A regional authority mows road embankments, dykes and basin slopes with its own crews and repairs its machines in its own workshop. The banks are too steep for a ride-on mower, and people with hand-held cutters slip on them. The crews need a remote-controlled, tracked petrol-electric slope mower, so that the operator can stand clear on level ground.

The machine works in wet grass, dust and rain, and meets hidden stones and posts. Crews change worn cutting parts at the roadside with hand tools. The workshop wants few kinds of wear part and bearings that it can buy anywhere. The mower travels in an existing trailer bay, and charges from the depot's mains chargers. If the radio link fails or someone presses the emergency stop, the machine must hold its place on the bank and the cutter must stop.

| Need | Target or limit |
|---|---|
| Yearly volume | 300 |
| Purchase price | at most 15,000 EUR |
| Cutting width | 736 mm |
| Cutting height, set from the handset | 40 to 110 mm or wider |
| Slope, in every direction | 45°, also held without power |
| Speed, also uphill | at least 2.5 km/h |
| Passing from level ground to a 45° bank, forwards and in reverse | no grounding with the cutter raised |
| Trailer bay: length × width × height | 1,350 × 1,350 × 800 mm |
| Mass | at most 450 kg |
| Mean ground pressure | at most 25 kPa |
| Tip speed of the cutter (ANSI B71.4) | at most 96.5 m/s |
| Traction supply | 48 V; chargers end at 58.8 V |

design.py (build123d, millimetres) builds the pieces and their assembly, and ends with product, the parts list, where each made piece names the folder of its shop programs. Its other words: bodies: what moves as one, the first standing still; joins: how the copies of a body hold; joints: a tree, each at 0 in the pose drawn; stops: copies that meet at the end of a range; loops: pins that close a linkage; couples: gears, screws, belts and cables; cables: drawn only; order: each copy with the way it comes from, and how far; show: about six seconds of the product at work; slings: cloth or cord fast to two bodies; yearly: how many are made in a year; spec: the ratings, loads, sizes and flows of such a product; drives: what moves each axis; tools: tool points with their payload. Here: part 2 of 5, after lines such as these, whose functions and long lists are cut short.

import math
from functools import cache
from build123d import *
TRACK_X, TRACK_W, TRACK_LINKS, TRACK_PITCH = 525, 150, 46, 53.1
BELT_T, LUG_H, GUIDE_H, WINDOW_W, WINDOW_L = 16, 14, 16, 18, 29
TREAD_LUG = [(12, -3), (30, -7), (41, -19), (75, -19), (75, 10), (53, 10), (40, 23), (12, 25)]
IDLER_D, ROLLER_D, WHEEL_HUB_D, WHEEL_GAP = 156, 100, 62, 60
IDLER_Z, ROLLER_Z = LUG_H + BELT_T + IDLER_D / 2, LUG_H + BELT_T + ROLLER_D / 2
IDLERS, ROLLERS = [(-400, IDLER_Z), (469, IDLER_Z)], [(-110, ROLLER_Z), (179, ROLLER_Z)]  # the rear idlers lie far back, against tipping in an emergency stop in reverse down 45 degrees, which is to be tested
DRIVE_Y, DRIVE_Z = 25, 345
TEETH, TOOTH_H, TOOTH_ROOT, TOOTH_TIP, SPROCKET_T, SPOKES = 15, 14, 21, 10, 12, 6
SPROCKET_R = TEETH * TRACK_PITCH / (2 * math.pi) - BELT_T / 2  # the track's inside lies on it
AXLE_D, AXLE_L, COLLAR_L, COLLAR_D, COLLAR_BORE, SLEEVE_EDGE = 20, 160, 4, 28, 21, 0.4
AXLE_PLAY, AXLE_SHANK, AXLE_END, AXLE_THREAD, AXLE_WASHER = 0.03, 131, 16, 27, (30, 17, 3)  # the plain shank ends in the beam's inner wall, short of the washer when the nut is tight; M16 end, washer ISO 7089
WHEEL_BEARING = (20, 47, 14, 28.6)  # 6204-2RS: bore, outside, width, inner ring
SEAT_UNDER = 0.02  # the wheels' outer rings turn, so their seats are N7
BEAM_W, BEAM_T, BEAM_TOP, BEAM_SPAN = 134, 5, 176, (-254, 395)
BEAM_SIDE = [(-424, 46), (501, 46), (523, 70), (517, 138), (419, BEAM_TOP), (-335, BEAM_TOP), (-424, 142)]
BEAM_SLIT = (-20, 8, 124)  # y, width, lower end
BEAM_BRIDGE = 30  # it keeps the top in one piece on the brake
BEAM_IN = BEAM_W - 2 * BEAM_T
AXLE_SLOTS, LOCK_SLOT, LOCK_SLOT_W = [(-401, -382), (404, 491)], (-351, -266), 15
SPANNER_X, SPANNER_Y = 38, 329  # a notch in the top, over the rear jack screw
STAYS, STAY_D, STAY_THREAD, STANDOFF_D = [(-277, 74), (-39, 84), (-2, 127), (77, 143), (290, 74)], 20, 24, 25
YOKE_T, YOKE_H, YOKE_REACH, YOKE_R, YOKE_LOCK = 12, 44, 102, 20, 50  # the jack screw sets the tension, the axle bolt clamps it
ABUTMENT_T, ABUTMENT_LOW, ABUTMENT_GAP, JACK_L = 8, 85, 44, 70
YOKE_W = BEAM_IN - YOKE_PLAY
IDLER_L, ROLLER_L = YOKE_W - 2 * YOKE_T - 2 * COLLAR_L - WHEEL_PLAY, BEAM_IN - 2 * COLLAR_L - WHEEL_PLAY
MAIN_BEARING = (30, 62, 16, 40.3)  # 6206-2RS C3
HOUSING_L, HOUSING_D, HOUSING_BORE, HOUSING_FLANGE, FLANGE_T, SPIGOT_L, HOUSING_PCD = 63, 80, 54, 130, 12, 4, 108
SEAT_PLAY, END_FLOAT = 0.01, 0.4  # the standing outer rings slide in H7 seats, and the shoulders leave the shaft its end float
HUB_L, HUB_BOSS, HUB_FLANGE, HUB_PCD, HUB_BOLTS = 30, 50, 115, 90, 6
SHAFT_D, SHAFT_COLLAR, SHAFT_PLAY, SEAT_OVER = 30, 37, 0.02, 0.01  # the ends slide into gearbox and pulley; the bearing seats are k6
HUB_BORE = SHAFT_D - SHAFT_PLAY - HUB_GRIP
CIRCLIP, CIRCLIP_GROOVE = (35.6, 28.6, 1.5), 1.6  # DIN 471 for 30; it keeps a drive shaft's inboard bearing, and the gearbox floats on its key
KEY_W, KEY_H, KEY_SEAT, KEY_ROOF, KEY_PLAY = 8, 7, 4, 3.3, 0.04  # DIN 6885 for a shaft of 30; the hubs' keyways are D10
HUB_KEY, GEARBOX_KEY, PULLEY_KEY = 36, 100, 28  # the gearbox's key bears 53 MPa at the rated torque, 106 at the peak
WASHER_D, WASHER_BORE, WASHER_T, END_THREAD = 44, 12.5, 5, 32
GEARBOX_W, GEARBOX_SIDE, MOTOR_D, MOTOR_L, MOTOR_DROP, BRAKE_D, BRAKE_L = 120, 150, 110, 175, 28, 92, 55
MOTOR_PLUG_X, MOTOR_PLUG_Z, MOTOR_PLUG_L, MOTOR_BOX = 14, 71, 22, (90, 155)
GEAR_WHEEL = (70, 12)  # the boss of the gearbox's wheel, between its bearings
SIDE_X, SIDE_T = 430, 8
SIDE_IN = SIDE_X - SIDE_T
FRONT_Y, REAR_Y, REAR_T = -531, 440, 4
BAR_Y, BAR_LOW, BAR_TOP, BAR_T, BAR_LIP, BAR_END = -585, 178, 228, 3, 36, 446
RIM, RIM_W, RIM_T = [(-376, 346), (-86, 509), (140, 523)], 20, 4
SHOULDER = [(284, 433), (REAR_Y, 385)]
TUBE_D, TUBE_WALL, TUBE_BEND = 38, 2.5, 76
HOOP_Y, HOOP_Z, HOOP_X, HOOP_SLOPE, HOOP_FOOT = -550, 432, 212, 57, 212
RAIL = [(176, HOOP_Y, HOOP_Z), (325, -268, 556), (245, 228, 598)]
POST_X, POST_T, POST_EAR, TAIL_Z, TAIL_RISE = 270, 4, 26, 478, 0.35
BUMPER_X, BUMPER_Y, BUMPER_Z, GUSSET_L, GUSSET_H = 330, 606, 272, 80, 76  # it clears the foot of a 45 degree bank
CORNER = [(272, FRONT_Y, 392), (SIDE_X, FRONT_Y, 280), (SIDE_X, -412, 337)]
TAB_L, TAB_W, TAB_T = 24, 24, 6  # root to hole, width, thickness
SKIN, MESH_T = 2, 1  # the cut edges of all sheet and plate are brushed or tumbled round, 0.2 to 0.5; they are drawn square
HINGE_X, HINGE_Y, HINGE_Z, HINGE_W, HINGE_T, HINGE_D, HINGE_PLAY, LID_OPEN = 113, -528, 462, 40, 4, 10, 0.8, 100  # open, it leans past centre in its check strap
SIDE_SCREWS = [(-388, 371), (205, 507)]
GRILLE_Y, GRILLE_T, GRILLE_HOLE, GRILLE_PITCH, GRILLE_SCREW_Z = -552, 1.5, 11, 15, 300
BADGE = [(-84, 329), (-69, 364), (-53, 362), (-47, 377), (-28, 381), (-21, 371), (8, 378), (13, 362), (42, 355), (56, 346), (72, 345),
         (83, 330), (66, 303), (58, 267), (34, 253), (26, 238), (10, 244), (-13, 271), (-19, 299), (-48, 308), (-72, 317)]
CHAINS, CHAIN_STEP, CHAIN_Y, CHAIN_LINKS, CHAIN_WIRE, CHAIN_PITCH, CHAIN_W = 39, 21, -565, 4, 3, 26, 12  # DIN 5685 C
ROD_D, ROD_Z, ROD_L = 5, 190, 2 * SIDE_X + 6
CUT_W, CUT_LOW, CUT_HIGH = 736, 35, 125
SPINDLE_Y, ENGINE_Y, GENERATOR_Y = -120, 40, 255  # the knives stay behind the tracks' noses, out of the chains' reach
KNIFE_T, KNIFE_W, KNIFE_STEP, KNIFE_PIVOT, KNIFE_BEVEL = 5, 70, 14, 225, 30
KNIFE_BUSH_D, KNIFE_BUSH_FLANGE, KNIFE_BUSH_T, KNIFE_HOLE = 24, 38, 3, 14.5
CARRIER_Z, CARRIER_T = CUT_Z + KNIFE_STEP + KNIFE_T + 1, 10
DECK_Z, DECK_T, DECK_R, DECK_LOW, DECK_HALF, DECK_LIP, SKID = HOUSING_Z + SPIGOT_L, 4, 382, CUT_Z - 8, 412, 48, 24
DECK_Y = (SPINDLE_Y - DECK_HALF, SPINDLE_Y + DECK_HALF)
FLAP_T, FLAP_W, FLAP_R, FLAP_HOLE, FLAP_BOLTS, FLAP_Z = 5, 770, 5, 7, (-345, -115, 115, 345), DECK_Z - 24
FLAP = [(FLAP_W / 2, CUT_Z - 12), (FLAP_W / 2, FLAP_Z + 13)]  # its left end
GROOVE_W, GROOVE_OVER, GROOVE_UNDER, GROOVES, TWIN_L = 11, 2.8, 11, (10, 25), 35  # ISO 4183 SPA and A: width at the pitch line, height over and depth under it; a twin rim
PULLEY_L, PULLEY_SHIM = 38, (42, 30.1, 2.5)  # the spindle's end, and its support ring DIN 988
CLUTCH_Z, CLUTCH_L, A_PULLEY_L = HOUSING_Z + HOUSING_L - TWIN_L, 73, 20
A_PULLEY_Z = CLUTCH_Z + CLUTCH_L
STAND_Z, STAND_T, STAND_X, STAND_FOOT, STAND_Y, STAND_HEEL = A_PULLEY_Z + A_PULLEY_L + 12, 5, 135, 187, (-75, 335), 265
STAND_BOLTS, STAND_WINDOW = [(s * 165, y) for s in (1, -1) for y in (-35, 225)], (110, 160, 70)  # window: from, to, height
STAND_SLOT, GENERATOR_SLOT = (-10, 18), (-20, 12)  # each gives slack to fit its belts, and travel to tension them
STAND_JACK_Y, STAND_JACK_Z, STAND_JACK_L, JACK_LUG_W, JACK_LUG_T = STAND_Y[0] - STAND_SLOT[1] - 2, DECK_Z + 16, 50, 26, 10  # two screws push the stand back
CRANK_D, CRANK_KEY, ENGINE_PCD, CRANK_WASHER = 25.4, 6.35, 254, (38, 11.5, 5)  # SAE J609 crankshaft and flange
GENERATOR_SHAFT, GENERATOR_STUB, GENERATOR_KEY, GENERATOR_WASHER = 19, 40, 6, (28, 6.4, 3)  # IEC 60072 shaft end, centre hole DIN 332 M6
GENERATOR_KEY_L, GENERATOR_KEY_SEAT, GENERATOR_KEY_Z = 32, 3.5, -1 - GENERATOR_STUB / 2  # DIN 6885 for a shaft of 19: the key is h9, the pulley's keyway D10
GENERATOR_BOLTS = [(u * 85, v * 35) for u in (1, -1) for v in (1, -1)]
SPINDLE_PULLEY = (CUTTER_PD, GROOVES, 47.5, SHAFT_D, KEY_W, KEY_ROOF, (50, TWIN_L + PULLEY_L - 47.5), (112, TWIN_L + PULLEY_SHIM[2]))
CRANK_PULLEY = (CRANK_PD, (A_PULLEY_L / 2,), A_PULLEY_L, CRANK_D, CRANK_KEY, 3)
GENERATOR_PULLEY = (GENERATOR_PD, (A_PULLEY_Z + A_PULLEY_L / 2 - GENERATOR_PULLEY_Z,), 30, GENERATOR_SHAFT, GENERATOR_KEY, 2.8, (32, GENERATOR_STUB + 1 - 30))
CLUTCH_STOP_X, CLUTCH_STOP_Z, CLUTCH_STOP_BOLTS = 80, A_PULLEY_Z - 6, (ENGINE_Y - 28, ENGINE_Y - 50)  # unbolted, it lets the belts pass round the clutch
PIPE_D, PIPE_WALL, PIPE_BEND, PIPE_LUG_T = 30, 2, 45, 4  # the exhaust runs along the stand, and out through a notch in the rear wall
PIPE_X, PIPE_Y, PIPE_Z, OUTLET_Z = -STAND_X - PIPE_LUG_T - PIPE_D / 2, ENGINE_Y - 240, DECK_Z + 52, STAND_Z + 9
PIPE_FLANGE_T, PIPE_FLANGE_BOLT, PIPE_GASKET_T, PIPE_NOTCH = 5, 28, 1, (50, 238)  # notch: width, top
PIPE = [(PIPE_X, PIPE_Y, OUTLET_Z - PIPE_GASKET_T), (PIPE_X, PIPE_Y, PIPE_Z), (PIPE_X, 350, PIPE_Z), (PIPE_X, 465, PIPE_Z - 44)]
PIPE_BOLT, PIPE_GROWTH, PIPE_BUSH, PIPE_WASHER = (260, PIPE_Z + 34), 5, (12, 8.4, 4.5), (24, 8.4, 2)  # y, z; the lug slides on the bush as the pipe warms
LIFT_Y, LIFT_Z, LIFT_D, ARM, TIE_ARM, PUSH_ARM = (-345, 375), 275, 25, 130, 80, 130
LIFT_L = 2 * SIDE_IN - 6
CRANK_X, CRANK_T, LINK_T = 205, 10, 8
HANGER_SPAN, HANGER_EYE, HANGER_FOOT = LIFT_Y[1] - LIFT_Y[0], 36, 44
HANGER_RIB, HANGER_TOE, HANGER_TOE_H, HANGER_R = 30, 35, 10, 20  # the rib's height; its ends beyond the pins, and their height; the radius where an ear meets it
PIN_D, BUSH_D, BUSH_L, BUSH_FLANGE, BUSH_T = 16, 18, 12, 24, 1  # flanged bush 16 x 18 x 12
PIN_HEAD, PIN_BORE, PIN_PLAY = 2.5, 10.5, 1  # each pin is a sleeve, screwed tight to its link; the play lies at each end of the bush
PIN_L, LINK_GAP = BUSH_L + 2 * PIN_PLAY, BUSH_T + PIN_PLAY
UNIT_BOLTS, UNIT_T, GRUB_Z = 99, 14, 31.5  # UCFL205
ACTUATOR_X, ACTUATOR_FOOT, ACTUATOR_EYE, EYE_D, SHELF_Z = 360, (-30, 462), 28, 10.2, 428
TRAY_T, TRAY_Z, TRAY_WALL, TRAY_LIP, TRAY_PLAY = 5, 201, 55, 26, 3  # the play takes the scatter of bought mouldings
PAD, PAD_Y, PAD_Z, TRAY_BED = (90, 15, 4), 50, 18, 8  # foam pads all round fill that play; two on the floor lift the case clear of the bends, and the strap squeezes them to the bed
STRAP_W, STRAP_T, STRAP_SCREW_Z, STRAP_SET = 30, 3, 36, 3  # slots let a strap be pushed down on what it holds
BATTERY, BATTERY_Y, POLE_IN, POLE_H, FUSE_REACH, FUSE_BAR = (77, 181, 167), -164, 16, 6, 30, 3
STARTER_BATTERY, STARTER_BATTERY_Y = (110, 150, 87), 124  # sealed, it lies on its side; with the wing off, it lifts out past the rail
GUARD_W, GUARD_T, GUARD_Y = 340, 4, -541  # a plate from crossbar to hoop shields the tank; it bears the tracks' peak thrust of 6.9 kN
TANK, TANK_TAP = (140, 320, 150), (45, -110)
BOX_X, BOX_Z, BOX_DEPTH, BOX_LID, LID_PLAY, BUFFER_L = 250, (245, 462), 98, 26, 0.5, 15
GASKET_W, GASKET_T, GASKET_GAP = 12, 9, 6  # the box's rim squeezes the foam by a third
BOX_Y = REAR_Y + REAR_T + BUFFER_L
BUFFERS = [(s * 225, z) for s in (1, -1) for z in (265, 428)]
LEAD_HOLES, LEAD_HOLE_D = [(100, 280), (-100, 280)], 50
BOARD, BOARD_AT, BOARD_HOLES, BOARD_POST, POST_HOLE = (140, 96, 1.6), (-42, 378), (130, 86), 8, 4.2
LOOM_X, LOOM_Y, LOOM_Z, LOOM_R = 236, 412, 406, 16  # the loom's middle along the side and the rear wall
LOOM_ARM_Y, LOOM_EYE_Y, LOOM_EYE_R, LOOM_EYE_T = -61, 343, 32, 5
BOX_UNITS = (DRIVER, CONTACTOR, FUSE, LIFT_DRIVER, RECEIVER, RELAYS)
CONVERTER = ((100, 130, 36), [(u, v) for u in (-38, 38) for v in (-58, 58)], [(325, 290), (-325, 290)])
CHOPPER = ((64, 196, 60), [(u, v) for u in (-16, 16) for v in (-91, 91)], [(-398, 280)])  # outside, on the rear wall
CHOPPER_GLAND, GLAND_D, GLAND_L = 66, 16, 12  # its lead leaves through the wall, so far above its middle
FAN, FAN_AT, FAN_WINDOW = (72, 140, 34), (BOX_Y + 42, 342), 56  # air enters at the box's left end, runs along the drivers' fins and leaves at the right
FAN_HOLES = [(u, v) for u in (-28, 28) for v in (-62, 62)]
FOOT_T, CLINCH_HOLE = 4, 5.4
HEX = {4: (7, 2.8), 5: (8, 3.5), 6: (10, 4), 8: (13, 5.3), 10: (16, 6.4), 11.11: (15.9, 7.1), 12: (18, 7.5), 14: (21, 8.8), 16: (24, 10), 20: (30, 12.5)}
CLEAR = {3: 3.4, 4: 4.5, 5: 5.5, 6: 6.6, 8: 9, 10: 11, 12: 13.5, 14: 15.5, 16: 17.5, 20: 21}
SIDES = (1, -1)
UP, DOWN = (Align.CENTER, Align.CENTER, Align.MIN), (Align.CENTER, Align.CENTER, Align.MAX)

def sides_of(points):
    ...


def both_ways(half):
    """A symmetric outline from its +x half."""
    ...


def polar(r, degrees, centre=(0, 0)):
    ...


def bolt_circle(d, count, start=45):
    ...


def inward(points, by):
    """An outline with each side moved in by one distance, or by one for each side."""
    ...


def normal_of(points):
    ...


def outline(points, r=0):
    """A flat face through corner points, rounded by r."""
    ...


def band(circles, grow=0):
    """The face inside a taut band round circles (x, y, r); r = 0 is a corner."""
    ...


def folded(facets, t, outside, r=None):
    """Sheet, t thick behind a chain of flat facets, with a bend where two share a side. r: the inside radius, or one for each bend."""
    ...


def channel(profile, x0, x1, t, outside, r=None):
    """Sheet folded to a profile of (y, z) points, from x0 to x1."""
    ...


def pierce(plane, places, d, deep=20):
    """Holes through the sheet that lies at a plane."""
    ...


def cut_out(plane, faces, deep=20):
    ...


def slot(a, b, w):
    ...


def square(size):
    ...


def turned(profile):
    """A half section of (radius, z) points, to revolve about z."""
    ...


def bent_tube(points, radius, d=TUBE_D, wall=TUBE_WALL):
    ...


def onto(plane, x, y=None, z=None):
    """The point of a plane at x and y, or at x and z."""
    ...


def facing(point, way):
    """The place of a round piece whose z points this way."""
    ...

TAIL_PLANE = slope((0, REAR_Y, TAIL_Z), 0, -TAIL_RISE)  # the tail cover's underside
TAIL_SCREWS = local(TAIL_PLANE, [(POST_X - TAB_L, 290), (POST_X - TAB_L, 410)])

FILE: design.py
def make_tank_guard():
    top = HOOP_Z - math.sqrt((TUBE_D / 2) ** 2 - (GUARD_Y - GUARD_T - HOOP_Y) ** 2)
    with BuildPart() as guard:
        extrude(outline(both_ways([(GUARD_W / 2, BAR_TOP), (GUARD_W / 2, top)])), amount=GUARD_T)
    return guard.part


def make_badge_plate():
    with BuildPart() as badge:
        extrude(outline(BADGE, 3), amount=GRILLE_T)
    return badge.part


def make_tab():
    with BuildPart() as tab:
        with BuildSketch():
            add(band([(0, 0, TAB_W / 2), (-TAB_L, TAB_W / 2, 0), (-TAB_L, -TAB_W / 2, 0)]))
            Circle(3, mode=Mode.SUBTRACT)
        extrude(amount=-TAB_T)
    return tab.part


def make_chain_rod():
    with BuildPart() as rod:
        Cylinder(ROD_D / 2, ROD_L)
    return rod.part


def make_chain():
    """One strand of the curtain; it hangs from the inside of its first link."""
    r = (CHAIN_W - CHAIN_WIRE) / 2
    with BuildPart() as link:
        with BuildSketch(Plane.YZ, mode=Mode.PRIVATE) as path:
            SlotOverall(CHAIN_PITCH + CHAIN_WIRE, 2 * r, rotation=90)
        wire = path.sketch.wires()[0]
        with BuildSketch(wire ^ 0):
            Circle(CHAIN_WIRE / 2)
        sweep(path=wire)
    return Part([Location((0, 0, -CHAIN_PITCH / 2 - k * (CHAIN_PITCH - 0.02)), (0, 0, 90 * (k % 2))) * link.part.solid() for k in range(CHAIN_LINKS)])


# ---------------------------------------------------------------- Frame
def corner_z(y):
    """The underside of the corner panel's facet over the side plate."""
    plane = Plane(CORNER[0], z_dir=normal_of([Vector(p) for p in CORNER])).offset(-SKIN)
    return onto(plane, SIDE_X - 0.6, y).Z - 0.2


def unit_bolts():
    return [(y, LIFT_Z + s * UNIT_BOLTS / 2) for y in LIFT_Y for s in SIDES]


def make_side_plate():
    rim = inward([*RIM, (0, 0)], [RIM_T, RIM_T, 0, 0])
    nose = [(FRONT_Y + SKIN, BAR_TOP - BAR_T), (BAR_Y + 8, BAR_TOP - BAR_T), (BAR_Y + BAR_T, BAR_TOP - 8), (BAR_Y + BAR_T, BAR_LOW + 8), (BAR_Y + 8, BAR_LOW + BAR_T)]
    edge = [(-470, BAR_LOW + BAR_T), (-320, 55), (330, 55), (REAR_Y, 165), (REAR_Y, SHOULDER[1][1] - SKIN), (SHOULDER[0][0], SHOULDER[0][1] - SKIN), (274, 484), (190, 535), (RIM[2][0] + 10, 535), (RIM[2][0] + 2, rim[2].Y),
            rim[2], rim[1], rim[0] + (rim[1] - rim[0]) * ((RIM[0][0] - 1.5 - rim[0].X) / (rim[1].X - rim[0].X)), (RIM[0][0] - 1.5, 383), (-397, 383), (-402, 332), (CORNER[2][1] - 2, corner_z(CORNER[2][1] - 2)), (FRONT_Y + 6, corner_z(FRONT_Y + 6)), (FRONT_Y + SKIN, corner_z(FRONT_Y) - 4), *nose]
    with BuildPart() as plate:
        with BuildSketch() as sketch:
            add(outline(edge))
            fillet(sketch.vertices().sort_by_distance(rim[1])[0], 2 * RIM_T)
            with Locations((DRIVE_Y, DRIVE_Z)):
                Circle(HOUSING_D / 2 + 0.15, mode=Mode.SUBTRACT)
                with Locations(*bolt_circle(HOUSING_PCD, 4)):
                    Circle(CLEAR[10] / 2, mode=Mode.SUBTRACT)
            for places, d in ((STAYS, CLEAR[10]), (unit_bolts(), CLEAR[14]), (SIDE_SCREWS, 6), ([(CHAIN_Y, ROD_Z)], CLEAR[5])):
                with Locations(*places):
                    Circle(d / 2, mode=Mode.SUBTRACT)
        extrude(amount=SIDE_T)
    return plate.part


def make_side_rim():
    with BuildPart() as rim:
        add(channel(RIM, -RIM_W / 2, RIM_W / 2, RIM_T, (0, 0, 1), 2 * RIM_T))
    return rim.part


def make_rail_post():
    """Carries the cross tube down to the rear wall."""
    y, z = RAIL[2][1:]
    with BuildPart() as post:
        with BuildSketch():
            add(outline([(y - POST_EAR, z), (y - POST_EAR, 470), (SHOULDER[0][0], SHOULDER[0][1] - 20), (REAR_Y, SHOULDER[1][1] - 12), (REAR_Y, TAIL_Z + 5),
                         (y + POST_EAR, onto(TAIL_PLANE, 0, y + POST_EAR).Z + 5), (y + POST_EAR, z)]))
            with Locations((y, z)):
                Circle(POST_EAR)
            with Locations((y, z)):
                Circle(4, mode=Mode.SUBTRACT)  # vents the tube
        extrude(amount=POST_T)
    return post.part


def make_shoulder():
    with BuildPart() as shoulder:
        with BuildSketch():
            Rectangle(SIDE_X - POST_X - POST_T, math.dist(*SHOULDER) - 1, align=Align.MIN)
        extrude(amount=SKIN)
    return shoulder.part


def foot_holes(unit):
    return [(x + u, z + v) for x, z in unit[2] for u, v in unit[1]]


def make_rear_wall():
    x = POST_X + POST_T
    wall = both_ways([(SIDE_X, REAR_Y, 165), (SIDE_X, REAR_Y, SHOULDER[1][1]), (x, REAR_Y, SHOULDER[1][1]), (x, REAR_Y, TAIL_Z - 4)])
    foot = both_ways([(SIDE_IN - 1, REAR_Y, 165), (SIDE_IN - 1, REAR_Y + 40, 165)])
    plane = Plane.XZ.offset(-REAR_Y)
    with BuildPart() as rear:
        add(folded([wall, foot], REAR_T, (0, -1, 0), REAR_T))
        pierce(plane, BUFFERS, CLEAR[6], 5)
        pierce(plane, LEAD_HOLES, LEAD_HOLE_D, 5)
        pierce(plane, foot_holes(CONVERTER) + foot_holes(CHOPPER), 4, 5)
        pierce(plane, [(x, z + CHOPPER_GLAND) for x, z in CHOPPER[2]], GLAND_D + 1, 5)
        cut_out(plane, [slot((PIPE_X, 100), (PIPE_X, PIPE_NOTCH[1] - PIPE_NOTCH[0] / 2), PIPE_NOTCH[0])], 50)
        pierce(plane, [(s * BUMPER_X, BUMPER_Z) for s in SIDES], 6, 5)  # vents the bumper
    return rear.part


def bumper_path():
    return both_ways([(BUMPER_X, REAR_Y + REAR_T, BUMPER_Z), (BUMPER_X, BUMPER_Y, BUMPER_Z)])


def make_rear_bumper():
    return bent_tube(bumper_path(), TUBE_BEND)


def make_gusset():
    with BuildPart() as gusset:
        extrude(outline([(0, 0), (GUSSET_L, 0), (GUSSET_L, -6), (6, -GUSSET_H), (0, -GUSSET_H)]), amount=REAR_T)
    return gusset.part


def make_tail_cover():
    y, plane = RAIL[2][1] + TUBE_D / 2 + SKIN + 7, TAIL_PLANE.offset(SKIN)  # the aerial's lead passes behind the cross tube
    profile = [(y, RAIL[2][2]), (y, onto(plane, 0, y).Z), (REAR_Y + 12, onto(plane, 0, REAR_Y + 12).Z)]
    with BuildPart() as cover:
        add(channel(profile, 2 - POST_X, POST_X - 2, SKIN, (0, 1, 0)))
        pierce(TAIL_PLANE, both_ways(TAIL_SCREWS), CLEAR[6] + 1.4, 4)
        cut_out(TAIL_PLANE, [slot((x - 50, -v), (x + 50, -v), 9) for x in (-130, 0, 130) for v in range(30, 170, 22)], 4)  # the engine's cooling air leaves here
    return cover.part


# ---------------------------------------------------------------- Undercarriage
def track_wheels():
    return [(DRIVE_Y, DRIVE_Z, SPROCKET_R), *[(*p, IDLER_D / 2) for p in IDLERS]]


def make_track():
    """Endless rubber track with steel cores; its x and y are the machine's y and z."""
    wheels = track_wheels()
    line = band(wheels, BELT_T / 2).outer_wire()
    start = line.param_at_point(polar(SPROCKET_R + BELT_T / 2, 4 * 360 / TEETH, wheels[0]))

    def links(phase):
        spots = [(start + (k + phase) / TRACK_LINKS) % 1 for k in range(TRACK_LINKS)]
        return [Location(Plane(line @ u, x_dir=(0, 0, 1), z_dir=(line % u).cross(Vector(0, 0, 1)))) for u in spots]

    with BuildPart() as lug:
        extrude(Pos(0, 0, BELT_T / 2 - 4) * outline(TREAD_LUG), amount=LUG_H + 4, taper=14)
    with BuildPart() as guide:
        extrude(Pos(19, 0, 2 - BELT_T / 2) * outline(both_ways([(8, -12), (8, 12)])), amount=GUIDE_H + 2, dir=(0, 0, -1), taper=12)
    with BuildPart() as track:
        extrude(band(wheels, BELT_T) - band(wheels), amount=TRACK_W / 2, both=True)
        add([place * Rot(0, 0, turn) * lug.part for turn, phase in ((0, 0.35), (180, 0.65)) for place in links(phase)]
            + [place * Rot(0, 0, turn) * guide.part for turn in (0, 180) for place in links(0.5)])
        extrude(band(wheels, BELT_T + LUG_H), amount=TRACK_W, both=True, mode=Mode.INTERSECT)
        with Locations(*[place * Pos(0, 0, BELT_T / 2) for place in links(0.5)]):
            Box(WINDOW_W, TRACK_PITCH - WINDOW_L - 4, 8)  # rubber over each steel core
        with Locations(*links(0)):
            Box(WINDOW_W, WINDOW_L, BELT_T + 8, mode=Mode.SUBTRACT)
    return track.part


def make_sprocket():
    with BuildPart() as sprocket:
        with BuildSketch():
            Circle(SPROCKET_R)
            with PolarLocations(0, TEETH):
                add(outline([(SPROCKET_R - 8, -TOOTH_ROOT / 2 - 3), (SPROCKET_R + TOOTH_H, -TOOTH_TIP / 2), (SPROCKET_R + TOOTH_H, TOOTH_TIP / 2), (SPROCKET_R - 8, TOOTH_ROOT / 2 + 3)], 2.5))
            with PolarLocations(0, SPOKES, 30):
                add(band([(*polar(88, -15), 11), (*polar(88, 15), 11), (*polar(73, 9), 10), (*polar(73, -9), 10)]), mode=Mode.SUBTRACT)
            Circle(HUB_BOSS / 2 + 0.15, mode=Mode.SUBTRACT)
            with PolarLocations(HUB_PCD / 2, HUB_BOLTS):
                Circle(CLEAR[10] / 2, mode=Mode.SUBTRACT)
        extrude(amount=SPROCKET_T)
    return sprocket.part


def make_track_beam():
    top = both_ways([(BEAM_W / 2, y, BEAM_TOP) for y in BEAM_SPAN])
    y, w, low = BEAM_SLIT
    with BuildPart() as beam:
        add(folded([top, *[[(s * BEAM_W / 2, *p) for p in BEAM_SIDE] for s in SIDES]], BEAM_T, (0, 0, 1)))
        for s in SIDES:
            cut_out(Plane.YZ.offset(s * (BEAM_BRIDGE + BEAM_W) / 2), [slot((y, low), (y, BEAM_TOP + 10), w)], BEAM_W / 2)
        cut_out(Plane.YZ, [slot((LOCK_SLOT[0], IDLER_Z), (LOCK_SLOT[1], IDLER_Z), LOCK_SLOT_W), *[slot((a, IDLER_Z), (b, IDLER_Z), CLEAR[20]) for a, b in AXLE_SLOTS]], BEAM_W)
        cut_out(Plane.XY.offset(BEAM_TOP), [outline(both_ways([(SPANNER_X, SPANNER_Y), (SPANNER_X, BEAM_SPAN[1] + 20)]), 10)], BEAM_T + 1)
        pierce(Plane.YZ, ROLLERS, AXLE_D + 0.4, BEAM_W)
        pierce(Plane.YZ, STAYS, CLEAR[10], BEAM_W)
    return beam.part


def wheel_profile(d, length):
    seat, width = (WHEEL_BEARING[1] - SEAT_UNDER) / 2, WHEEL_BEARING[2]
    half = [(seat - 3.5, length / 2 - width), (seat, length / 2 - width), (seat, length / 2 - 0.8), (seat + 0.8, length / 2), (d / 2 - 2, length / 2), (d / 2, length / 2 - 2),
            (d / 2, WHEEL_GAP / 2), (WHEEL_HUB_D / 2, WHEEL_GAP / 2)]
    return [*half, *[(r, -z) for r, z in reversed(half)]]


def make_idler():
    """Twin treads; the track's guide lugs run between them."""
    with BuildPart() as idler:
        revolve(turned(wheel_profile(IDLER_D, IDLER_L)), Axis.Z)
    return idler.part


def make_roller():
    with BuildPart() as roller:
        revolve(turned(wheel_profile(ROLLER_D, ROLLER_L)), Axis.Z)
    return roller.part


def make_sleeve(d, bore, length, edge=0):
    with BuildPart() as sleeve:
        with BuildSketch():
            Circle(d / 2)
            Circle(bore / 2, mode=Mode.SUBTRACT)
        extrude(amount=length)
        if edge:
            chamfer(sleeve.edges().filter_by(GeomType.CIRCLE).group_by(SortBy.RADIUS)[-1], edge)
    return sleeve.part


def make_idler_spacer():
    return make_sleeve(COLLAR_D, COLLAR_BORE, IDLER_L - 2 * WHEEL_BEARING[2], SLEEVE_EDGE)


def make_roller_spacer():
    return make_sleeve(COLLAR_D, COLLAR_BORE, ROLLER_L - 2 * WHEEL_BEARING[2], SLEEVE_EDGE)


def make_wheel_collar():
    return make_sleeve(COLLAR_D, COLLAR_BORE, COLLAR_L, SLEEVE_EDGE)


def make_hinge_sleeve():
    """Clamped between two lugs of the top panel; it turns in the hoop's eyes."""
    return make_sleeve(HINGE_D, CLEAR[6], HINGE_W, SLEEVE_EDGE)


def make_standoff():
    return make_sleeve(STANDOFF_D, CLEAR[10], TRACK_X - BEAM_W / 2 - SIDE_X, SLEEVE_EDGE)


def tap_ends(z0, z1, d, depth):
    """A tapped hole in each end of a shaft; the drill goes three pitches and a half deeper."""
    core = {10: 8.5, 12: 10.25}[d]
    deep = depth + 3.5 * (d - core)
    hole = [(0, 0), (d / 2, 0), (d / 2, depth), (core / 2, depth), (core / 2, deep), (0, deep + 0.3 * core)]
    for z, way in ((z0, 1), (z1, -1)):
        revolve(turned([(r, z + way * h) for r, h in hole]), Axis.Z, mode=Mode.SUBTRACT)


def make_stay():
    with BuildPart() as stay:
        Cylinder(STAY_D / 2, BEAM_IN)
        chamfer(stay.edges().filter_by(GeomType.CIRCLE), SLEEVE_EDGE)
        tap_ends(-BEAM_IN / 2, BEAM_IN / 2, 10, STAY_THREAD)
    return stay.part


def make_axle_bolt():
    """Turned from hexagon bar; both bearings and both walls of the beam lie on its plain shank."""
    (flats, head), r, end = HEX[AXLE_D], (AXLE_D - AXLE_PLAY) / 2, AXLE_END / 2
    corner = flats / 2 / math.cos(math.pi / 6)
    with BuildPart() as bolt:
        extrude(outline(bolt_circle(2 * corner, 6, 0)), amount=head)
        revolve(turned([(0, 0), (corner + 1, 0), (corner + 1, head - 3.5), (corner - 2.5, head), (0, head)]), Axis.Z, mode=Mode.INTERSECT)
        revolve(turned([(0, 0), (r, 0), (r, 0.8 - AXLE_SHANK), (r - 0.8, -AXLE_SHANK), (end, -AXLE_SHANK), (end, 1.5 - AXLE_L), (end - 1.5, -AXLE_L), (0, -AXLE_L)]), Axis.Z)
    return bolt.part


def make_yoke():
    """Carries an idler's axle, at the origin; its web lies toward +y."""
    x = YOKE_W / 2
    with BuildPart() as yoke:
        add(folded([[(*a, -YOKE_H / 2), (*b, -YOKE_H / 2), (*b, YOKE_H / 2), (*a, YOKE_H / 2)] for a, b in
                    (((x, YOKE_REACH), (-x, YOKE_REACH)), ((x, -YOKE_H / 2), (x, YOKE_REACH)), ((-x, YOKE_REACH), (-x, -YOKE_H / 2)))], YOKE_T, (0, 1, 0), YOKE_R))
        pierce(Plane.YZ, [(0, 0)], AXLE_D + 0.4, BEAM_W)
        pierce(Plane.YZ, [(YOKE_LOCK, 0)], 12, BEAM_W)
        pierce(Plane.XZ.offset(-YOKE_REACH), [(0, 0)], 12, YOKE_T + 1)
    return yoke.part


def make_abutment():
    top = BEAM_TOP - BEAM_T
    with BuildPart() as abutment:
        extrude(outline(both_ways([(BEAM_IN / 2, ABUTMENT_LOW), (BEAM_IN / 2, top - 7), (BEAM_IN / 2 - 7, top)])), amount=ABUTMENT_T)
    return abutment.part


# ---------------------------------------------------------------- Bearing unit, hubs and shafts
def keyway(bore, w, roof, length):
    """A broached keyway toward +x."""
    block((0, bore / 2 + roof), (-(w + KEY_PLAY) / 2, (w + KEY_PLAY) / 2), (-length - 1, length + 1), mode=Mode.SUBTRACT)


def make_bearing_housing():
    seat, width = (MAIN_BEARING[1] + SEAT_PLAY) / 2, MAIN_BEARING[2]
    r, flange, top = HOUSING_D / 2, HOUSING_FLANGE / 2, SPIGOT_L + FLANGE_T
    with BuildPart() as housing:
        revolve(turned([(seat + 0.8, 0), (r - 1, 0), (r, 1), (r, SPIGOT_L), (flange, SPIGOT_L), (flange, top - 1), (flange - 1, top), (r, top), (r, HOUSING_L - 1), (r - 1, HOUSING_L),
                        (seat + 0.8, HOUSING_L), (seat, HOUSING_L - 0.8), (seat, HOUSING_L - width), (HOUSING_BORE / 2, HOUSING_L - width), (HOUSING_BORE / 2, width + END_FLOAT), (seat, width + END_FLOAT), (seat, 0.8)]), Axis.Z)
        pierce(Plane.XY, bolt_circle(HOUSING_PCD, 4), CLEAR[10], 30)
    return housing.part


def make_hub():
    """Carries a sprocket or the knife carrier on its spigot; z = 0 bears on the bearing's inner ring."""
    r, boss, flange, end = HUB_BORE / 2, HUB_BOSS / 2, HUB_FLANGE / 2, HUB_L + SPROCKET_T
    with BuildPart() as hub:
        revolve(turned([(r + 0.8, 0), (20, 0), (20, 2), (boss, 2), (boss, HUB_L - FLANGE_T), (flange - 1, HUB_L - FLANGE_T), (flange, HUB_L - FLANGE_T + 1), (flange, HUB_L), (boss, HUB_L),
                        (boss, end - 1), (boss - 1, end), (r, end), (r, 0.8)]), Axis.Z)
        keyway(SHAFT_D, KEY_W, KEY_ROOF, end)
        pierce(Plane.XY, bolt_circle(HUB_PCD, HUB_BOLTS, 0), 10, 50)
    return hub.part


def shaft_keys(tail, key):
    """Middle and length of the keys, along a shaft whose z = 0 is the housing's spigot face."""
    return [(HOUSING_L + (HUB_L + SPROCKET_T) / 2, HUB_KEY), (-tail / 2 - 1, key)]


def make_shaft(tail, key, circlip=False):
    r, seat, width, end = (SHAFT_D - SHAFT_PLAY) / 2, (SHAFT_D + SEAT_OVER) / 2, MAIN_BEARING[2], HOUSING_L + HUB_L + SPROCKET_T - 1
    with BuildPart() as shaft:
        revolve(turned([(0, 1 - tail), (r - 1, 1 - tail), (r, 2 - tail), (r, 0), (seat, 1), (seat, width), (SHAFT_COLLAR / 2, width), (SHAFT_COLLAR / 2, HOUSING_L - width),
                        (seat, HOUSING_L - width), (seat, HOUSING_L - 1), (r, HOUSING_L), (r, end - 1), (r - 1, end), (0, end)]), Axis.Z)
        tap_ends(1 - tail, end, 12, END_THREAD)
        if circlip:
            revolve(turned([(CIRCLIP[1] / 2, 0), (SHAFT_D, 0), (SHAFT_D, -CIRCLIP_GROOVE), (CIRCLIP[1] / 2, -CIRCLIP_GROOVE)]), Axis.Z, mode=Mode.SUBTRACT)
        for z, length in shaft_keys(tail, key):
            extrude(Plane.YZ.offset(SHAFT_D / 2 - KEY_SEAT) * slot((0, z - (length - KEY_W) / 2), (0, z + (length - KEY_W) / 2), KEY_W), amount=8, dir=(1, 0, 0), mode=Mode.SUBTRACT)
    return shaft.part


def make_drive_shaft():
    """The thread in its inner end takes a puller."""
    return make_shaft(GEARBOX_W, GEARBOX_KEY, circlip=True)


def make_spindle():
    return make_shaft(PULLEY_L, PULLEY_KEY)


def make_end_washer():
    return make_sleeve(WASHER_D, WASHER_BORE, WASHER_T)


# ---------------------------------------------------------------- Deck and cutter
def make_deck():
    """Open over its whole width at the front; the skirts end in skid noses."""
    x, z, (y0, y1) = DECK_R + DECK_T, DECK_Z, (DECK_Y[0] + 9, DECK_Y[1] - 9)
    top = both_ways([(x, y, z) for y in DECK_Y])
    skirt = [(y0, z), (y1, z), (y1, DECK_LOW + SKID), (y1 - SKID, DECK_LOW), (y0 + SKID, DECK_LOW), (y0, DECK_LOW + SKID)]
    lips = [both_ways([(x - 9, y, z), (x - 9, y, z - DECK_LIP)]) for y in DECK_Y]
    plane = Plane.XY.offset(z)
    with BuildPart() as deck:
        add(folded([top, *[[(s * x, *p) for p in skirt] for s in SIDES], *lips], DECK_T, (0, 0, 1)))
        pierce(plane, [(0, SPINDLE_Y)], HOUSING_D + 0.3, 6)
        pierce(plane, [(u, SPINDLE_Y + v) for u, v in bolt_circle(HOUSING_PCD, 4)], CLEAR[10], 6)
        cut_out(plane, [Pos(*p) * square(10.6) for p in STAND_BOLTS], 6)
        for y in DECK_Y:
            pierce(Plane.XZ.offset(-y), [(u, FLAP_Z) for u in FLAP_BOLTS], CLEAR[6], 6)
    return deck.part


def make_baffle():
    """Closes a rear corner of the deck round the knives' circle."""
    with BuildPart() as baffle:
        extrude(outline(both_ways([(122, DECK_LOW), (122, DECK_Z - DECK_T)])), amount=DECK_T)
    return baffle.part


def make_hanger():
    """Two ears on a rib that stiffens the deck from lip to lip; it is welded all round under the ears, and stitched between them."""
    foot, pin = DECK_Z - LIFT_Z, HANGER_SPAN / 2
    with BuildPart() as hanger:
        with BuildSketch() as sketch:
            add(outline(both_ways([(pin + HANGER_TOE, foot), (pin + HANGER_TOE, foot + HANGER_TOE_H), (pin + HANGER_TOE + HANGER_TOE_H - HANGER_RIB, foot + HANGER_RIB)])))
            with GridLocations(HANGER_SPAN, 0, 2, 1):
                add(band([(0, 0, HANGER_EYE / 2), (-HANGER_FOOT / 2, foot, 0), (HANGER_FOOT / 2, foot, 0)]))
                Circle(5, mode=Mode.SUBTRACT)
            fillet([sketch.vertices().sort_by_distance((s * (pin - HANGER_FOOT / 2), foot + HANGER_RIB))[0] for s in SIDES], HANGER_R)
        extrude(amount=LINK_T)
    return hanger.part


def make_flap():
    with BuildPart() as flap:
        extrude(outline(both_ways(FLAP), FLAP_R), amount=FLAP_T)
        pierce(Plane.XY, [(x, FLAP_Z) for x in FLAP_BOLTS], FLAP_HOLE)
    return flap.part

def make_flap_strip():
    with BuildPart() as strip:
        extrude(outline(both_ways([(FLAP_W / 2, FLAP_Z - 13), (FLAP_W / 2, FLAP_Z + 13)]), 3), amount=SKIN)
        pierce(Plane.XY, [(x, FLAP_Z) for x in FLAP_BOLTS], CLEAR[6])
    return strip.part


def make_engine_stand():
    half = [(STAND_X, STAND_Z), (STAND_X, DECK_Z + STAND_T), (STAND_FOOT, DECK_Z + STAND_T)]
    profile = both_ways(half[::-1])
    ends = [(STAND_Y[0], STAND_HEEL), STAND_Y, STAND_Y, STAND_Y, (STAND_Y[0], STAND_HEEL)]
    top = Plane.XY.offset(STAND_Z)
    with BuildPart() as stand:
        add(folded([[(a[0], y0, a[1]), (a[0], y1, a[1]), (b[0], y1, b[1]), (b[0], y0, b[1])] for a, b, (y0, y1) in zip(profile, profile[1:], ends)], STAND_T, (0, 0, 1)))
        pierce(top, [(0, ENGINE_Y)], 60, 7)
        pierce(top, [(x, ENGINE_Y + y) for x, y in bolt_circle(ENGINE_PCD, 4)], CLEAR[10], 7)
        # Slots: the generator slides to tension its belt, the whole stand to tension the cutter's
        cut_out(top, [slot(*[(x, GENERATOR_Y + y + end) for end in GENERATOR_SLOT], w) for x, y, w in [(0, 0, 40), *[(*p, CLEAR[8]) for p in GENERATOR_BOLTS]]], 7)
        cut_out(Plane.XY.offset(DECK_Z), [slot(*[(x, y + end) for end in STAND_SLOT], CLEAR[10]) for x, y in STAND_BOLTS], 7)
        cut_out(Plane.YZ, [slot(*[(y, (DECK_Z + STAND_Z) / 2) for y in STAND_WINDOW[:2]], STAND_WINDOW[2])], STAND_X + 1)
        pierce(Plane.YZ.offset(STAND_X), [(y, CLUTCH_STOP_Z) for y in CLUTCH_STOP_BOLTS], CLEAR[6], 7)
        pierce(Plane.YZ.offset(-STAND_X), [PIPE_BOLT], CLEAR[8], 7)
    return stand.part


def make_tail_pipe():
    return bent_tube(PIPE, PIPE_BEND, PIPE_D, PIPE_WALL)


def make_pipe_flange(t=PIPE_FLANGE_T, bore=PIPE_D + 0.3, hole=CLEAR[8]):
    """Welded to the pipe, and bolted to the muffler over a gasket of the same outline."""
    with BuildPart() as flange:
        with BuildSketch():
            add(band([(0, 0, 23), (0, PIPE_FLANGE_BOLT, 11)]))
            mirror(about=Plane.XZ)
            Circle(bore / 2, mode=Mode.SUBTRACT)
            with GridLocations(0, 2 * PIPE_FLANGE_BOLT, 1, 2):
                Circle(hole / 2, mode=Mode.SUBTRACT)
        extrude(amount=t)
    return flange.part


def make_pipe_lug():
    foot = PIPE_Z - 8 - PIPE_BOLT[1]
    with BuildPart() as lug:
        with BuildSketch():
            add(band([(PIPE_GROWTH, 0, 14), (-PIPE_GROWTH, 0, 14), (-24, foot, 0), (24, foot, 0)]))
            add(slot((-PIPE_GROWTH, 0), (PIPE_GROWTH, 0), PIPE_BUSH[0] + 0.4), mode=Mode.SUBTRACT)
        extrude(amount=PIPE_LUG_T)
    return lug.part


def make_jack_lug():
    with BuildPart() as lug:
        with BuildSketch():
            add(band([(0, 0, JACK_LUG_W / 2), *[(s * JACK_LUG_W / 2, DECK_Z - STAND_JACK_Z, 0) for s in (-1, 1)]]))
            Circle(5, mode=Mode.SUBTRACT)
        extrude(amount=JACK_LUG_T)
    return lug.part


def make_clutch_stop():
    """An angle on the stand's left wall; its web stands in the clutch's fork."""
    x, y, low, high = STAND_X - STAND_T, ENGINE_Y + STAND_T / 2, CLUTCH_STOP_Z - 15, CLUTCH_STOP_Z + 15
    plan = [(CLUTCH_STOP_X, y), (x, y), (x, CLUTCH_STOP_BOLTS[1] - 10)]
    with BuildPart() as stop:
        add(folded([[(*a, low), (*b, low), (*b, high), (*a, high)] for a, b in zip(plan, plan[1:])], STAND_T, (0, 1, 0)))
        pierce(Plane.YZ.offset(x), [(u, CLUTCH_STOP_Z) for u in CLUTCH_STOP_BOLTS], 6, STAND_T + 1)
    return stop.part


def pulley_rim(pitch_d, z):
    """A groove's outline, from below. ISO 4183: 34 degrees up to a pitch diameter of 118, 38 above."""
    lean = math.tan(math.radians((34 if pitch_d <= 118 else 38) / 2))
    top, floor = (pitch_d / 2 + GROOVE_OVER, GROOVE_W / 2 + GROOVE_OVER * lean), (pitch_d / 2 - GROOVE_UNDER, GROOVE_W / 2 - GROOVE_UNDER * lean)
    return [(r, z + s * half) for (r, half), s in ((top, -1), (floor, -1), (floor, 1), (top, 1))]


def make_pulley(pitch_d, grooves, rim, bore, key, roof, hub=(0, 0), recess=(0, 0)):
    r, hole, length, floor = pitch_d / 2 + GROOVE_OVER, bore / 2, rim + hub[1], recess[1]
    below = [(recess[0] / 2, floor), (recess[0] / 2, 0)] if floor else []
    above = [(hub[0] / 2, rim), (hub[0] / 2, length)] if hub[1] else []
    with BuildPart() as pulley:
        revolve(turned([(hole, floor + 0.8), (hole + 0.8, floor), *below, (r, 0), *[p for z in grooves for p in pulley_rim(pitch_d, z)], (r, rim), *above, (hole + 0.8, length), (hole, length - 0.8)]), Axis.Z)
        keyway(bore, key, roof, length)
    return pulley.part


def make_spindle_pulley():
    """Its rim hangs round the bearing housing, so that the belts pull between the bearings."""
    return make_pulley(*SPINDLE_PULLEY)


def make_crank_pulley():
    return make_pulley(*CRANK_PULLEY)


def make_generator_pulley():
    return make_pulley(*GENERATOR_PULLEY)


def make_knife_carrier():
    with BuildPart() as carrier:
        with BuildSketch():
            add(band([(0, 0, HUB_FLANGE / 2 + 5), (KNIFE_PIVOT, 0, 32)]))
            mirror(about=Plane.YZ)
            Circle(HUB_BOSS / 2 + 0.1, mode=Mode.SUBTRACT)
            with PolarLocations(HUB_PCD / 2, HUB_BOLTS):
                Circle(CLEAR[10] / 2, mode=Mode.SUBTRACT)
            with PolarLocations(KNIFE_PIVOT, 2):
                Circle(KNIFE_HOLE / 2, mode=Mode.SUBTRACT)
        extrude(amount=CARRIER_T)
    return carrier.part


def knife_edge():
    """The cutting edge, from the tip inward; the tip's corners lie on the cutting circle."""
    tip = math.sqrt((CUT_W / 2) ** 2 - (KNIFE_W / 2) ** 2) - KNIFE_PIVOT
    return [(tip, -KNIFE_W / 2), (tip - 58, -KNIFE_W / 2)]


def make_knife():
    """Swinging knife, pivot at the origin, cranked down to its edge; it cuts toward -y, as the engine turns clockwise seen from above."""
    (tip, w), (heel, _) = knife_edge()
    root = [(36, w + 5, KNIFE_STEP), (-16, w + 5, KNIFE_STEP), (-30, -14, KNIFE_STEP), (-30, 14, KNIFE_STEP), (-16, -5 - w, KNIFE_STEP), (36, -5 - w, KNIFE_STEP)]
    crank = [root[0], root[-1], (72, 14, 0), (72, w + 5, 0)]
    blade = [crank[3], crank[2], (tip, 14, 0), (tip, w, 0), (heel, w, 0), (heel - 4, w + 5, 0)]
    wing = [(heel + 6, 14, 0), (tip, 14, 0), (tip - 3, 40, 11), (heel + 9, 40, 11)]  # lifts the grass
    run = KNIFE_T / math.tan(math.radians(KNIFE_BEVEL))
    with BuildPart() as knife:
        add(folded([blade, crank, root, wing], KNIFE_T, (0, 0, -1), 2.5 * KNIFE_T))
        pierce(Plane.XY, [(0, 0)], KNIFE_BUSH_D + 0.4, 30)
        extrude(Plane.YZ.offset(heel - 5) * outline([(w, 0), (w, KNIFE_T), (w + run, KNIFE_T)]), amount=tip, dir=(1, 0, 0), mode=Mode.SUBTRACT)
    return knife.part


def make_headed_sleeve(d, bore, length, head_d, head):
    r, top = d / 2, head + length
    with BuildPart() as sleeve:
        revolve(turned([(bore / 2, 0), (head_d / 2, 0), (head_d / 2, head), (r, head), (r, top - 0.5), (r - 0.5, top), (bore / 2, top)]), Axis.Z)
    return sleeve.part


def make_knife_bush():
    return make_headed_sleeve(KNIFE_BUSH_D, KNIFE_HOLE, KNIFE_T + 1, KNIFE_BUSH_FLANGE, KNIFE_BUSH_T)


# ---------------------------------------------------------------- Lift
def make_lift_shaft():
    with BuildPart() as shaft:
        Cylinder(LIFT_D / 2, LIFT_L)
    return shaft.part


def make_bell_crank():
    with BuildPart() as crank:
        with BuildSketch() as sketch:
            add(band([(0, 0, 26), (-ARM, 0, 18)]))
            add(band([(0, 0, 26), (0, TIE_ARM, 18)]))
            fillet(sketch.vertices().sort_by_distance((-25, 25, 0))[0], 20)
            Circle(LIFT_D / 2 + 0.15, mode=Mode.SUBTRACT)
            with Locations((-ARM, 0), (0, TIE_ARM)):
                Circle(BUSH_D / 2, mode=Mode.SUBTRACT)
        extrude(amount=CRANK_T)
    return crank.part


def make_pivot_sleeve():
    return make_headed_sleeve(PIN_D - 0.05, PIN_BORE, PIN_L, BUSH_FLANGE, PIN_HEAD)


def make_push_lever():
    with BuildPart() as lever:
        with BuildSketch():
            add(band([(0, 0, 26), (0, PUSH_ARM, 14)]))
            Circle(LIFT_D / 2 + 0.15, mode=Mode.SUBTRACT)
            with Locations((0, PUSH_ARM)):
                Circle(EYE_D / 2, mode=Mode.SUBTRACT)
        extrude(amount=LINK_T)
    return lever.part


def make_tie_rod():
    ends = [(0, 0), (LIFT_Y[1] - LIFT_Y[0], 0)]
    with BuildPart() as rod:
        extrude(slot(*ends, 30), amount=LINK_T)
        pierce(Plane.XY, ends, 10)
    return rod.part


def make_actuator_shelf():
    y = ACTUATOR_FOOT[0]
    with BuildPart() as shelf:
        extrude(outline([(SIDE_IN, y + 2), (SIDE_IN, y + 130), (ACTUATOR_X - 14, y + 80), (ACTUATOR_X - 14, y + 2)]), amount=LINK_T)
    return shelf.part


def make_actuator_eye():
    foot = SHELF_Z + LINK_T - ACTUATOR_FOOT[1]
    with BuildPart() as eye:
        with BuildSketch():
            add(band([(0, 0, 14), (4, foot, 0), (72, foot, 0)]))
            Circle(EYE_D / 2, mode=Mode.SUBTRACT)
        extrude(amount=LINK_T)
    return eye.part


# ---------------------------------------------------------------- Trays and control box
def tray_half(size):
    """From a tray's middle to the outside of a wall."""
    return size / 2 + TRAY_PLAY + TRAY_T


def make_tray(x, y, lips=(-1,)):
    """Holds x by y; the walls at both ends of y take the strap, and an end without a lip butts on the frame."""
    ends, b = [s * (tray_half(x) - TRAY_T * (s not in lips)) for s in (-1, 1)], tray_half(y)
    a, c = [end - s * (2 * TRAY_T + 1) * (s in lips) for end, s in zip(ends, (-1, 1))], b - 2 * TRAY_T - 1
    floor = [(ends[0], -b, 0), (ends[1], -b, 0), (ends[1], b, 0), (ends[0], b, 0)]
    walls = [[(a[0], s * b, 0), (a[1], s * b, 0), (a[1], s * b, TRAY_WALL), (a[0], s * b, TRAY_WALL)] for s in SIDES]
    low = [[(ends[s > 0], -c, 0), (ends[s > 0], c, 0), (ends[s > 0], c, TRAY_LIP), (ends[s > 0], -c, TRAY_LIP)] for s in lips]
    with BuildPart() as tray:
        add(folded([floor, *walls, *low], TRAY_T, (0, 0, -1)))
        pierce(Plane.XZ, [(0, STRAP_SCREW_Z)], 5, y)
    return tray.part


def make_strap(y, h):
    b, top, w = tray_half(y) + STRAP_T, TRAY_BED + h + STRAP_T, STRAP_W / 2
    legs = [[(w, s * b, top), (-w, s * b, top), (-w, s * b, STRAP_SCREW_Z - 14), (w, s * b, STRAP_SCREW_Z - 14)] for s in SIDES]
    with BuildPart() as strap:
        add(folded([[(w, b, top), (-w, b, top), (-w, -b, top), (w, -b, top)], *legs], STRAP_T, (0, 0, 1)))
        cut_out(Plane.XZ, [slot((0, STRAP_SCREW_Z - STRAP_SET), (0, STRAP_SCREW_Z + STRAP_SET), CLEAR[5])], y)
    return strap.part


def make_battery_tray():
    return make_tray(2 * BATTERY[0], BATTERY[1])


def make_battery_strap():
    return make_strap(*BATTERY[1:])


def make_starter_tray():
    return make_tray(*STARTER_BATTERY[:2])


def make_starter_strap():
    return make_strap(*STARTER_BATTERY[1:])


def make_tank_tray():
    return make_tray(*TANK[:2], (1,))


def make_tank_strap():
    return make_strap(*TANK[1:])


def make_eye(reach, low, high):
    """Carries the loom, which passes through the origin; its root lies toward +x."""
    with BuildPart() as eye:
        with BuildSketch():
            add(band([(0, 0, LOOM_EYE_R), (reach, low, 0), (reach, high, 0)]))
            Circle(LEAD_HOLE_D / 2, mode=Mode.SUBTRACT)
        extrude(amount=LOOM_EYE_T)
    return eye.part


def make_loom_arm():
    return make_eye(SIDE_IN - LOOM_X, -120, -60)


def make_loom_eye():
    return make_eye(POST_X - LOOM_X, -4, 30)


def loom_place(k):
    """Where the k-th cable lies in the loom."""
    return polar(LOOM_R * (k < 9), 270 + 40 * k)


def board_posts():
    return [(BOARD_AT[0] + u * BOARD_HOLES[0] / 2, BOARD_AT[1] + v * BOARD_HOLES[1] / 2) for u in SIDES for v in SIDES]


def pan(x, z, y0, y1):
    """Facets of a four-sided pan that lies across y: its floor at y0, its rim at y1."""
    floor, gap = [(-x, z[0]), (x, z[0]), (x, z[1]), (-x, z[1])], 2 * SKIN + 0.5
    facets = [[(u, y0, v) for u, v in floor]]
    for a, b in sides_of([Vector(u, y0, v) for u, v in floor]):
        step, up = (b - a).normalized() * gap, Vector(0, y1 - y0, 0)
        facets.append([a + step, b - step, b - step + up, a + step + up])
    return facets


LID_SCREWS = [(BOX_Y + BOX_DEPTH - 10, z) for z in (BOX_Z[0] + 20, BOX_Z[1] - 20)]
FAN_SCREWS = [(FAN_AT[0] + u, FAN_AT[1] + v) for u, v in FAN_HOLES]
LID_Y = BOX_Y + BOX_DEPTH + GASKET_GAP + SKIN
STOP_AT, KEY_AT, CHARGE_AT, ALARM_AT = PANEL_HOLES = (0, 395), (-70, 330), (70, 330), (-140, 395)


def make_control_box():
    floor, rim = Plane.XZ.offset(-BOX_Y), BOX_Y + BOX_DEPTH
    with BuildPart() as box:
        add(channel([(rim, BOX_Z[0]), (BOX_Y, BOX_Z[0]), (BOX_Y, BOX_Z[1]), (rim, BOX_Z[1])], -BOX_X, BOX_X, SKIN, (0, 0, -1)))
        pierce(floor, BUFFERS, CLEAR[6], 3)
        pierce(floor, LEAD_HOLES, LEAD_HOLE_D, 3)
        pierce(floor, [p for unit in BOX_UNITS for p in foot_holes(unit)], CLINCH_HOLE, 3)
        pierce(floor, board_posts(), POST_HOLE, 3)
    return box.part


def make_box_end():
    """Welded all round into the box."""
    y, z = (BOX_Y + SKIN, BOX_Y + BOX_DEPTH), (BOX_Z[0] + SKIN, BOX_Z[1] - SKIN)
    with BuildPart() as end:
        with BuildSketch() as sketch:
            add(outline([(y[0], z[0]), (y[1], z[0]), (y[1], z[1]), (y[0], z[1])]))
            fillet(sketch.vertices().group_by(Axis.X)[0], SKIN)
            with Locations(*LID_SCREWS, *FAN_SCREWS):
                Circle(CLINCH_HOLE / 2, mode=Mode.SUBTRACT)
            with Locations(FAN_AT):
                SlotOverall(2 * FAN_WINDOW, FAN_WINDOW, rotation=90, mode=Mode.SUBTRACT)
        extrude(amount=SKIN)
    return end.part


def make_box_lid():
    face, over = Plane.XZ.offset(-LID_Y), LID_PLAY + SKIN
    with BuildPart() as lid:
        add(folded(pan(BOX_X + over, (BOX_Z[0] - over, BOX_Z[1] + over), LID_Y, LID_Y - BOX_LID), SKIN, (0, 1, 0)))
        pierce(face, PANEL_HOLES, 22.3, 3)  # IEC 60947-5-1 button holes
        pierce(Plane.YZ, LID_SCREWS, CLEAR[4] + 0.5, BOX_X + 3)
    return lid.part


def make_control_board():
    with BuildPart() as board:
        with BuildSketch():
            Rectangle(*BOARD[:2])
            with GridLocations(*BOARD_HOLES, 2, 2):
                Circle(1.6, mode=Mode.SUBTRACT)
        extrude(amount=BOARD[2])
    return board.part


# ---------------------------------------------------------------- Bought units
def post(d, z0, z1, at=(0, 0), mode=Mode.ADD):
    extrude(Pos(*at, z0) * Face(Wire.make_circle(d / 2)), amount=z1 - z0, mode=mode)


def block(x, y, z, r=0, mode=Mode.ADD):
    extrude(Pos(0, 0, z[0]) * outline([(x[0], y[0]), (x[1], y[0]), (x[1], y[1]), (x[0], y[1])], r), amount=z[1] - z[0], dir=(0, 0, 1), mode=mode)


def connector(at, way, d, length):
    """A keyed socket with the lead's plug in it, and the plug's locking ring."""
    plane = Plane(facing(at, way))
    extrude(plane.offset(-2) * Face(Wire.make_circle(d / 2 - 1)), amount=length + 2)
    extrude(plane.offset(length / 4) * outline(bolt_circle(d + 2, 8)), amount=length / 2)


def make_gearbox():
    """Right-angle gearbox with a hollow output along z and a flange on both faces; its input looks toward +x."""
    half = GEARBOX_SIDE / 2
    with BuildPart() as case:
        block((-half, half), (-half - 8, half), (-GEARBOX_W / 2, GEARBOX_W / 2), 22)
        for z in (-30, -15, 0, 15, 30):
            block((-half - 1, half - 30), (half - 6, half + 1), (z - 4, z + 4), mode=Mode.SUBTRACT)
        with Locations(facing((half - 25, -MOTOR_DROP, 0), (1, 0, 0))):
            Cylinder(MOTOR_D / 2, 30, align=UP)
        post(45.2, -GEARBOX_W, GEARBOX_W, mode=Mode.SUBTRACT)
        post(GEAR_WHEEL[0] + 0.2, -GEAR_WHEEL[1] / 2 - 0.05, GEAR_WHEEL[1] / 2 + 0.05, mode=Mode.SUBTRACT)
        for s in SIDES:
            pierce(Plane.XY.offset(s * GEARBOX_W / 2), bolt_circle(HOUSING_PCD, 4), 10, 22)
    return case.part


def make_gearbox_output():
    end = GEARBOX_W / 2
    with BuildPart() as output:
        revolve(turned([(SHAFT_D / 2, -end), (20, -end), (22.5, 3 - end), (22.5, end - 3), (20, end), (SHAFT_D / 2, end)]), Axis.Z)
        post(GEAR_WHEEL[0], -GEAR_WHEEL[1] / 2, GEAR_WHEEL[1] / 2)
        post(SHAFT_D, -end, end, mode=Mode.SUBTRACT)
        keyway(SHAFT_D, KEY_W, KEY_ROOF, end)
    return output.part


def make_track_motor():
    with BuildPart() as motor:
        post(MOTOR_D - 10, 0, MOTOR_L)
        for z in (0, MOTOR_L - 18):
            post(MOTOR_D, z, z + 18)
        with Locations((0, 0, MOTOR_L / 2)), PolarLocations(MOTOR_D / 2 - 4, 20):
            Box(7, 4, MOTOR_L - 30)
        block((-30, 30), (-85, -40), MOTOR_BOX, 4)  # terminal box
        for s in SIDES:
            connector((s * MOTOR_PLUG_X, -MOTOR_PLUG_Z, MOTOR_BOX[0]), (0, 0, -1), 22, MOTOR_PLUG_L)
    return motor.part


def make_track_brake():
    with BuildPart() as brake:
        post(BRAKE_D, 0, BRAKE_L)
        chamfer(brake.edges().sort_by(Axis.Z)[-1], 5)
        connector((0, -BRAKE_D / 2, 28), (0, -1, 0), 12, 10)
    return brake.part


def make_engine():
    """Crankcase, finned cylinder toward -y, starter and dipstick; z = 0 is its flange."""
    with BuildPart() as engine:
        post(236, 0, 160)
        for p in bolt_circle(ENGINE_PCD, 4):
            post(34, 0, 40, p)
        block((-48, 48), (-270, -100), (55, 150), 8)
        for k in range(11):
            block((-72, 72), (-262 + 13 * k, -257 + 13 * k), (40, 160))
        block((-58, 58), (-306, -268), (48, 156), 14)
        post(66, 45, 160, (-132, 55))
        post(26, 60, 160, (112, 62))
        post(CRANK_D + 8.2, -1, 150, mode=Mode.SUBTRACT)
        pierce(Plane.XY, bolt_circle(ENGINE_PCD, 4), 10, 28)
        block((112, 140), (-25, 15), (70, 110), 3)  # throttle servo
        connector((140, 0, 90), (1, 0, 0), 18, 16)
    return engine.part


def make_engine_shroud():
    with BuildPart() as shroud:
        revolve(turned([(0, 0), (148, 0), (148, 76), (120, 118), (96, 126), (90, 140), (0, 140)]), Axis.Z)
        extrude(outline([(105, -100), (-105, -100), (-74, -262), (74, -262)], 20), amount=36, taper=12)
        with Locations((0, 0, 140)), PolarLocations(58, 18):
            Box(52, 6, 8, mode=Mode.SUBTRACT)
    return shroud.part


def make_engine_muffler():
    outlet, flange, shield = (PIPE_X, PIPE_Y - ENGINE_Y), make_pipe_flange(8, PIPE_D - 2 * PIPE_WALL, 8), heat_shield()
    with BuildPart() as muffler:
        with Locations(facing((-128, -195, 70), (0, 1, 0))):
            Cylinder(52, 160)
        fillet(muffler.edges().filter_by(GeomType.CIRCLE), 10)
        with Locations(facing((-72, -220.5, 90), (-1, 0, 0))):
            Cylinder(14, 20, align=UP)
        with Locations(*[facing((-191, y, 70), (1, 0, 0)) for y in (-250, -140)]):
            Cylinder(6, 14, align=UP)  # these carry the heat shield
        add(Pos(*outlet, OUTLET_Z - STAND_Z) * flange)
        post(PIPE_D, OUTLET_Z - STAND_Z, 40, outlet)
        post(PIPE_D - 2 * PIPE_WALL, 0, 30, outlet, Mode.SUBTRACT)
        add(shield)
    return muffler.part


def heat_shield():
    """Covers the muffler toward the loom, the batteries, the tank and the top panel; the engine's cooling air runs through the gap."""
    with BuildPart() as shield:
        block((-192, -80), (-287, -105), (8, 134))
        fillet(shield.edges().filter_by(Axis.Y).group_by(Axis.Z)[-1].sort_by(Axis.X)[0], 50)
        offset(amount=-1, openings=[shield.faces().sort_by(axis)[end] for axis, end in ((Axis.X, -1), (Axis.Y, -1), (Axis.Z, 0))], kind=Kind.INTERSECTION)
    return shield.part


def make_air_cleaner():
    with BuildPart() as cleaner:
        block((72, 172), (-262, -122), (50, 158), 18)
    return cleaner.part


def make_unit_shaft(d, shoulder, end, collar, thread, deep):
    """The shaft of the engine or the generator; z = 0 is the unit's flange."""
    with BuildPart() as shaft:
        post(collar, -shoulder, 100)
        post(d - 2 * SHAFT_PLAY, -end, -shoulder)
        post(thread, -end, deep - end, mode=Mode.SUBTRACT)
    return shaft.part


def make_crankshaft():
    shoulder, end, thread = STAND_Z - A_PULLEY_Z - A_PULLEY_L, STAND_Z - CLUTCH_Z - 2, 11.11
    with BuildPart() as shaft:
        add(make_unit_shaft(CRANK_D, shoulder, end, CRANK_D + 8, thread, 36))
        block((thread / 2 + 1, (CRANK_D + CRANK_KEY) / 2 - 0.5), (-CRANK_KEY / 2, CRANK_KEY / 2), (3 - end, -shoulder - 1))  # its key
    return shaft.part


def make_generator_key():
    return make_key(GENERATOR_KEY_L, GENERATOR_KEY, GENERATOR_KEY, GENERATOR_SHAFT / 2 - GENERATOR_KEY_SEAT)


def make_generator_shaft():
    seat = Pos(0, 0, GENERATOR_KEY_Z) * make_generator_key()
    with BuildPart() as shaft:
        add(make_unit_shaft(GENERATOR_SHAFT, 1, 1 + GENERATOR_STUB, GENERATOR_SHAFT + 8, 6, 16))
        add(seat, mode=Mode.SUBTRACT)
        post(70, 40, 100)  # the magnet rotor
    return shaft.part
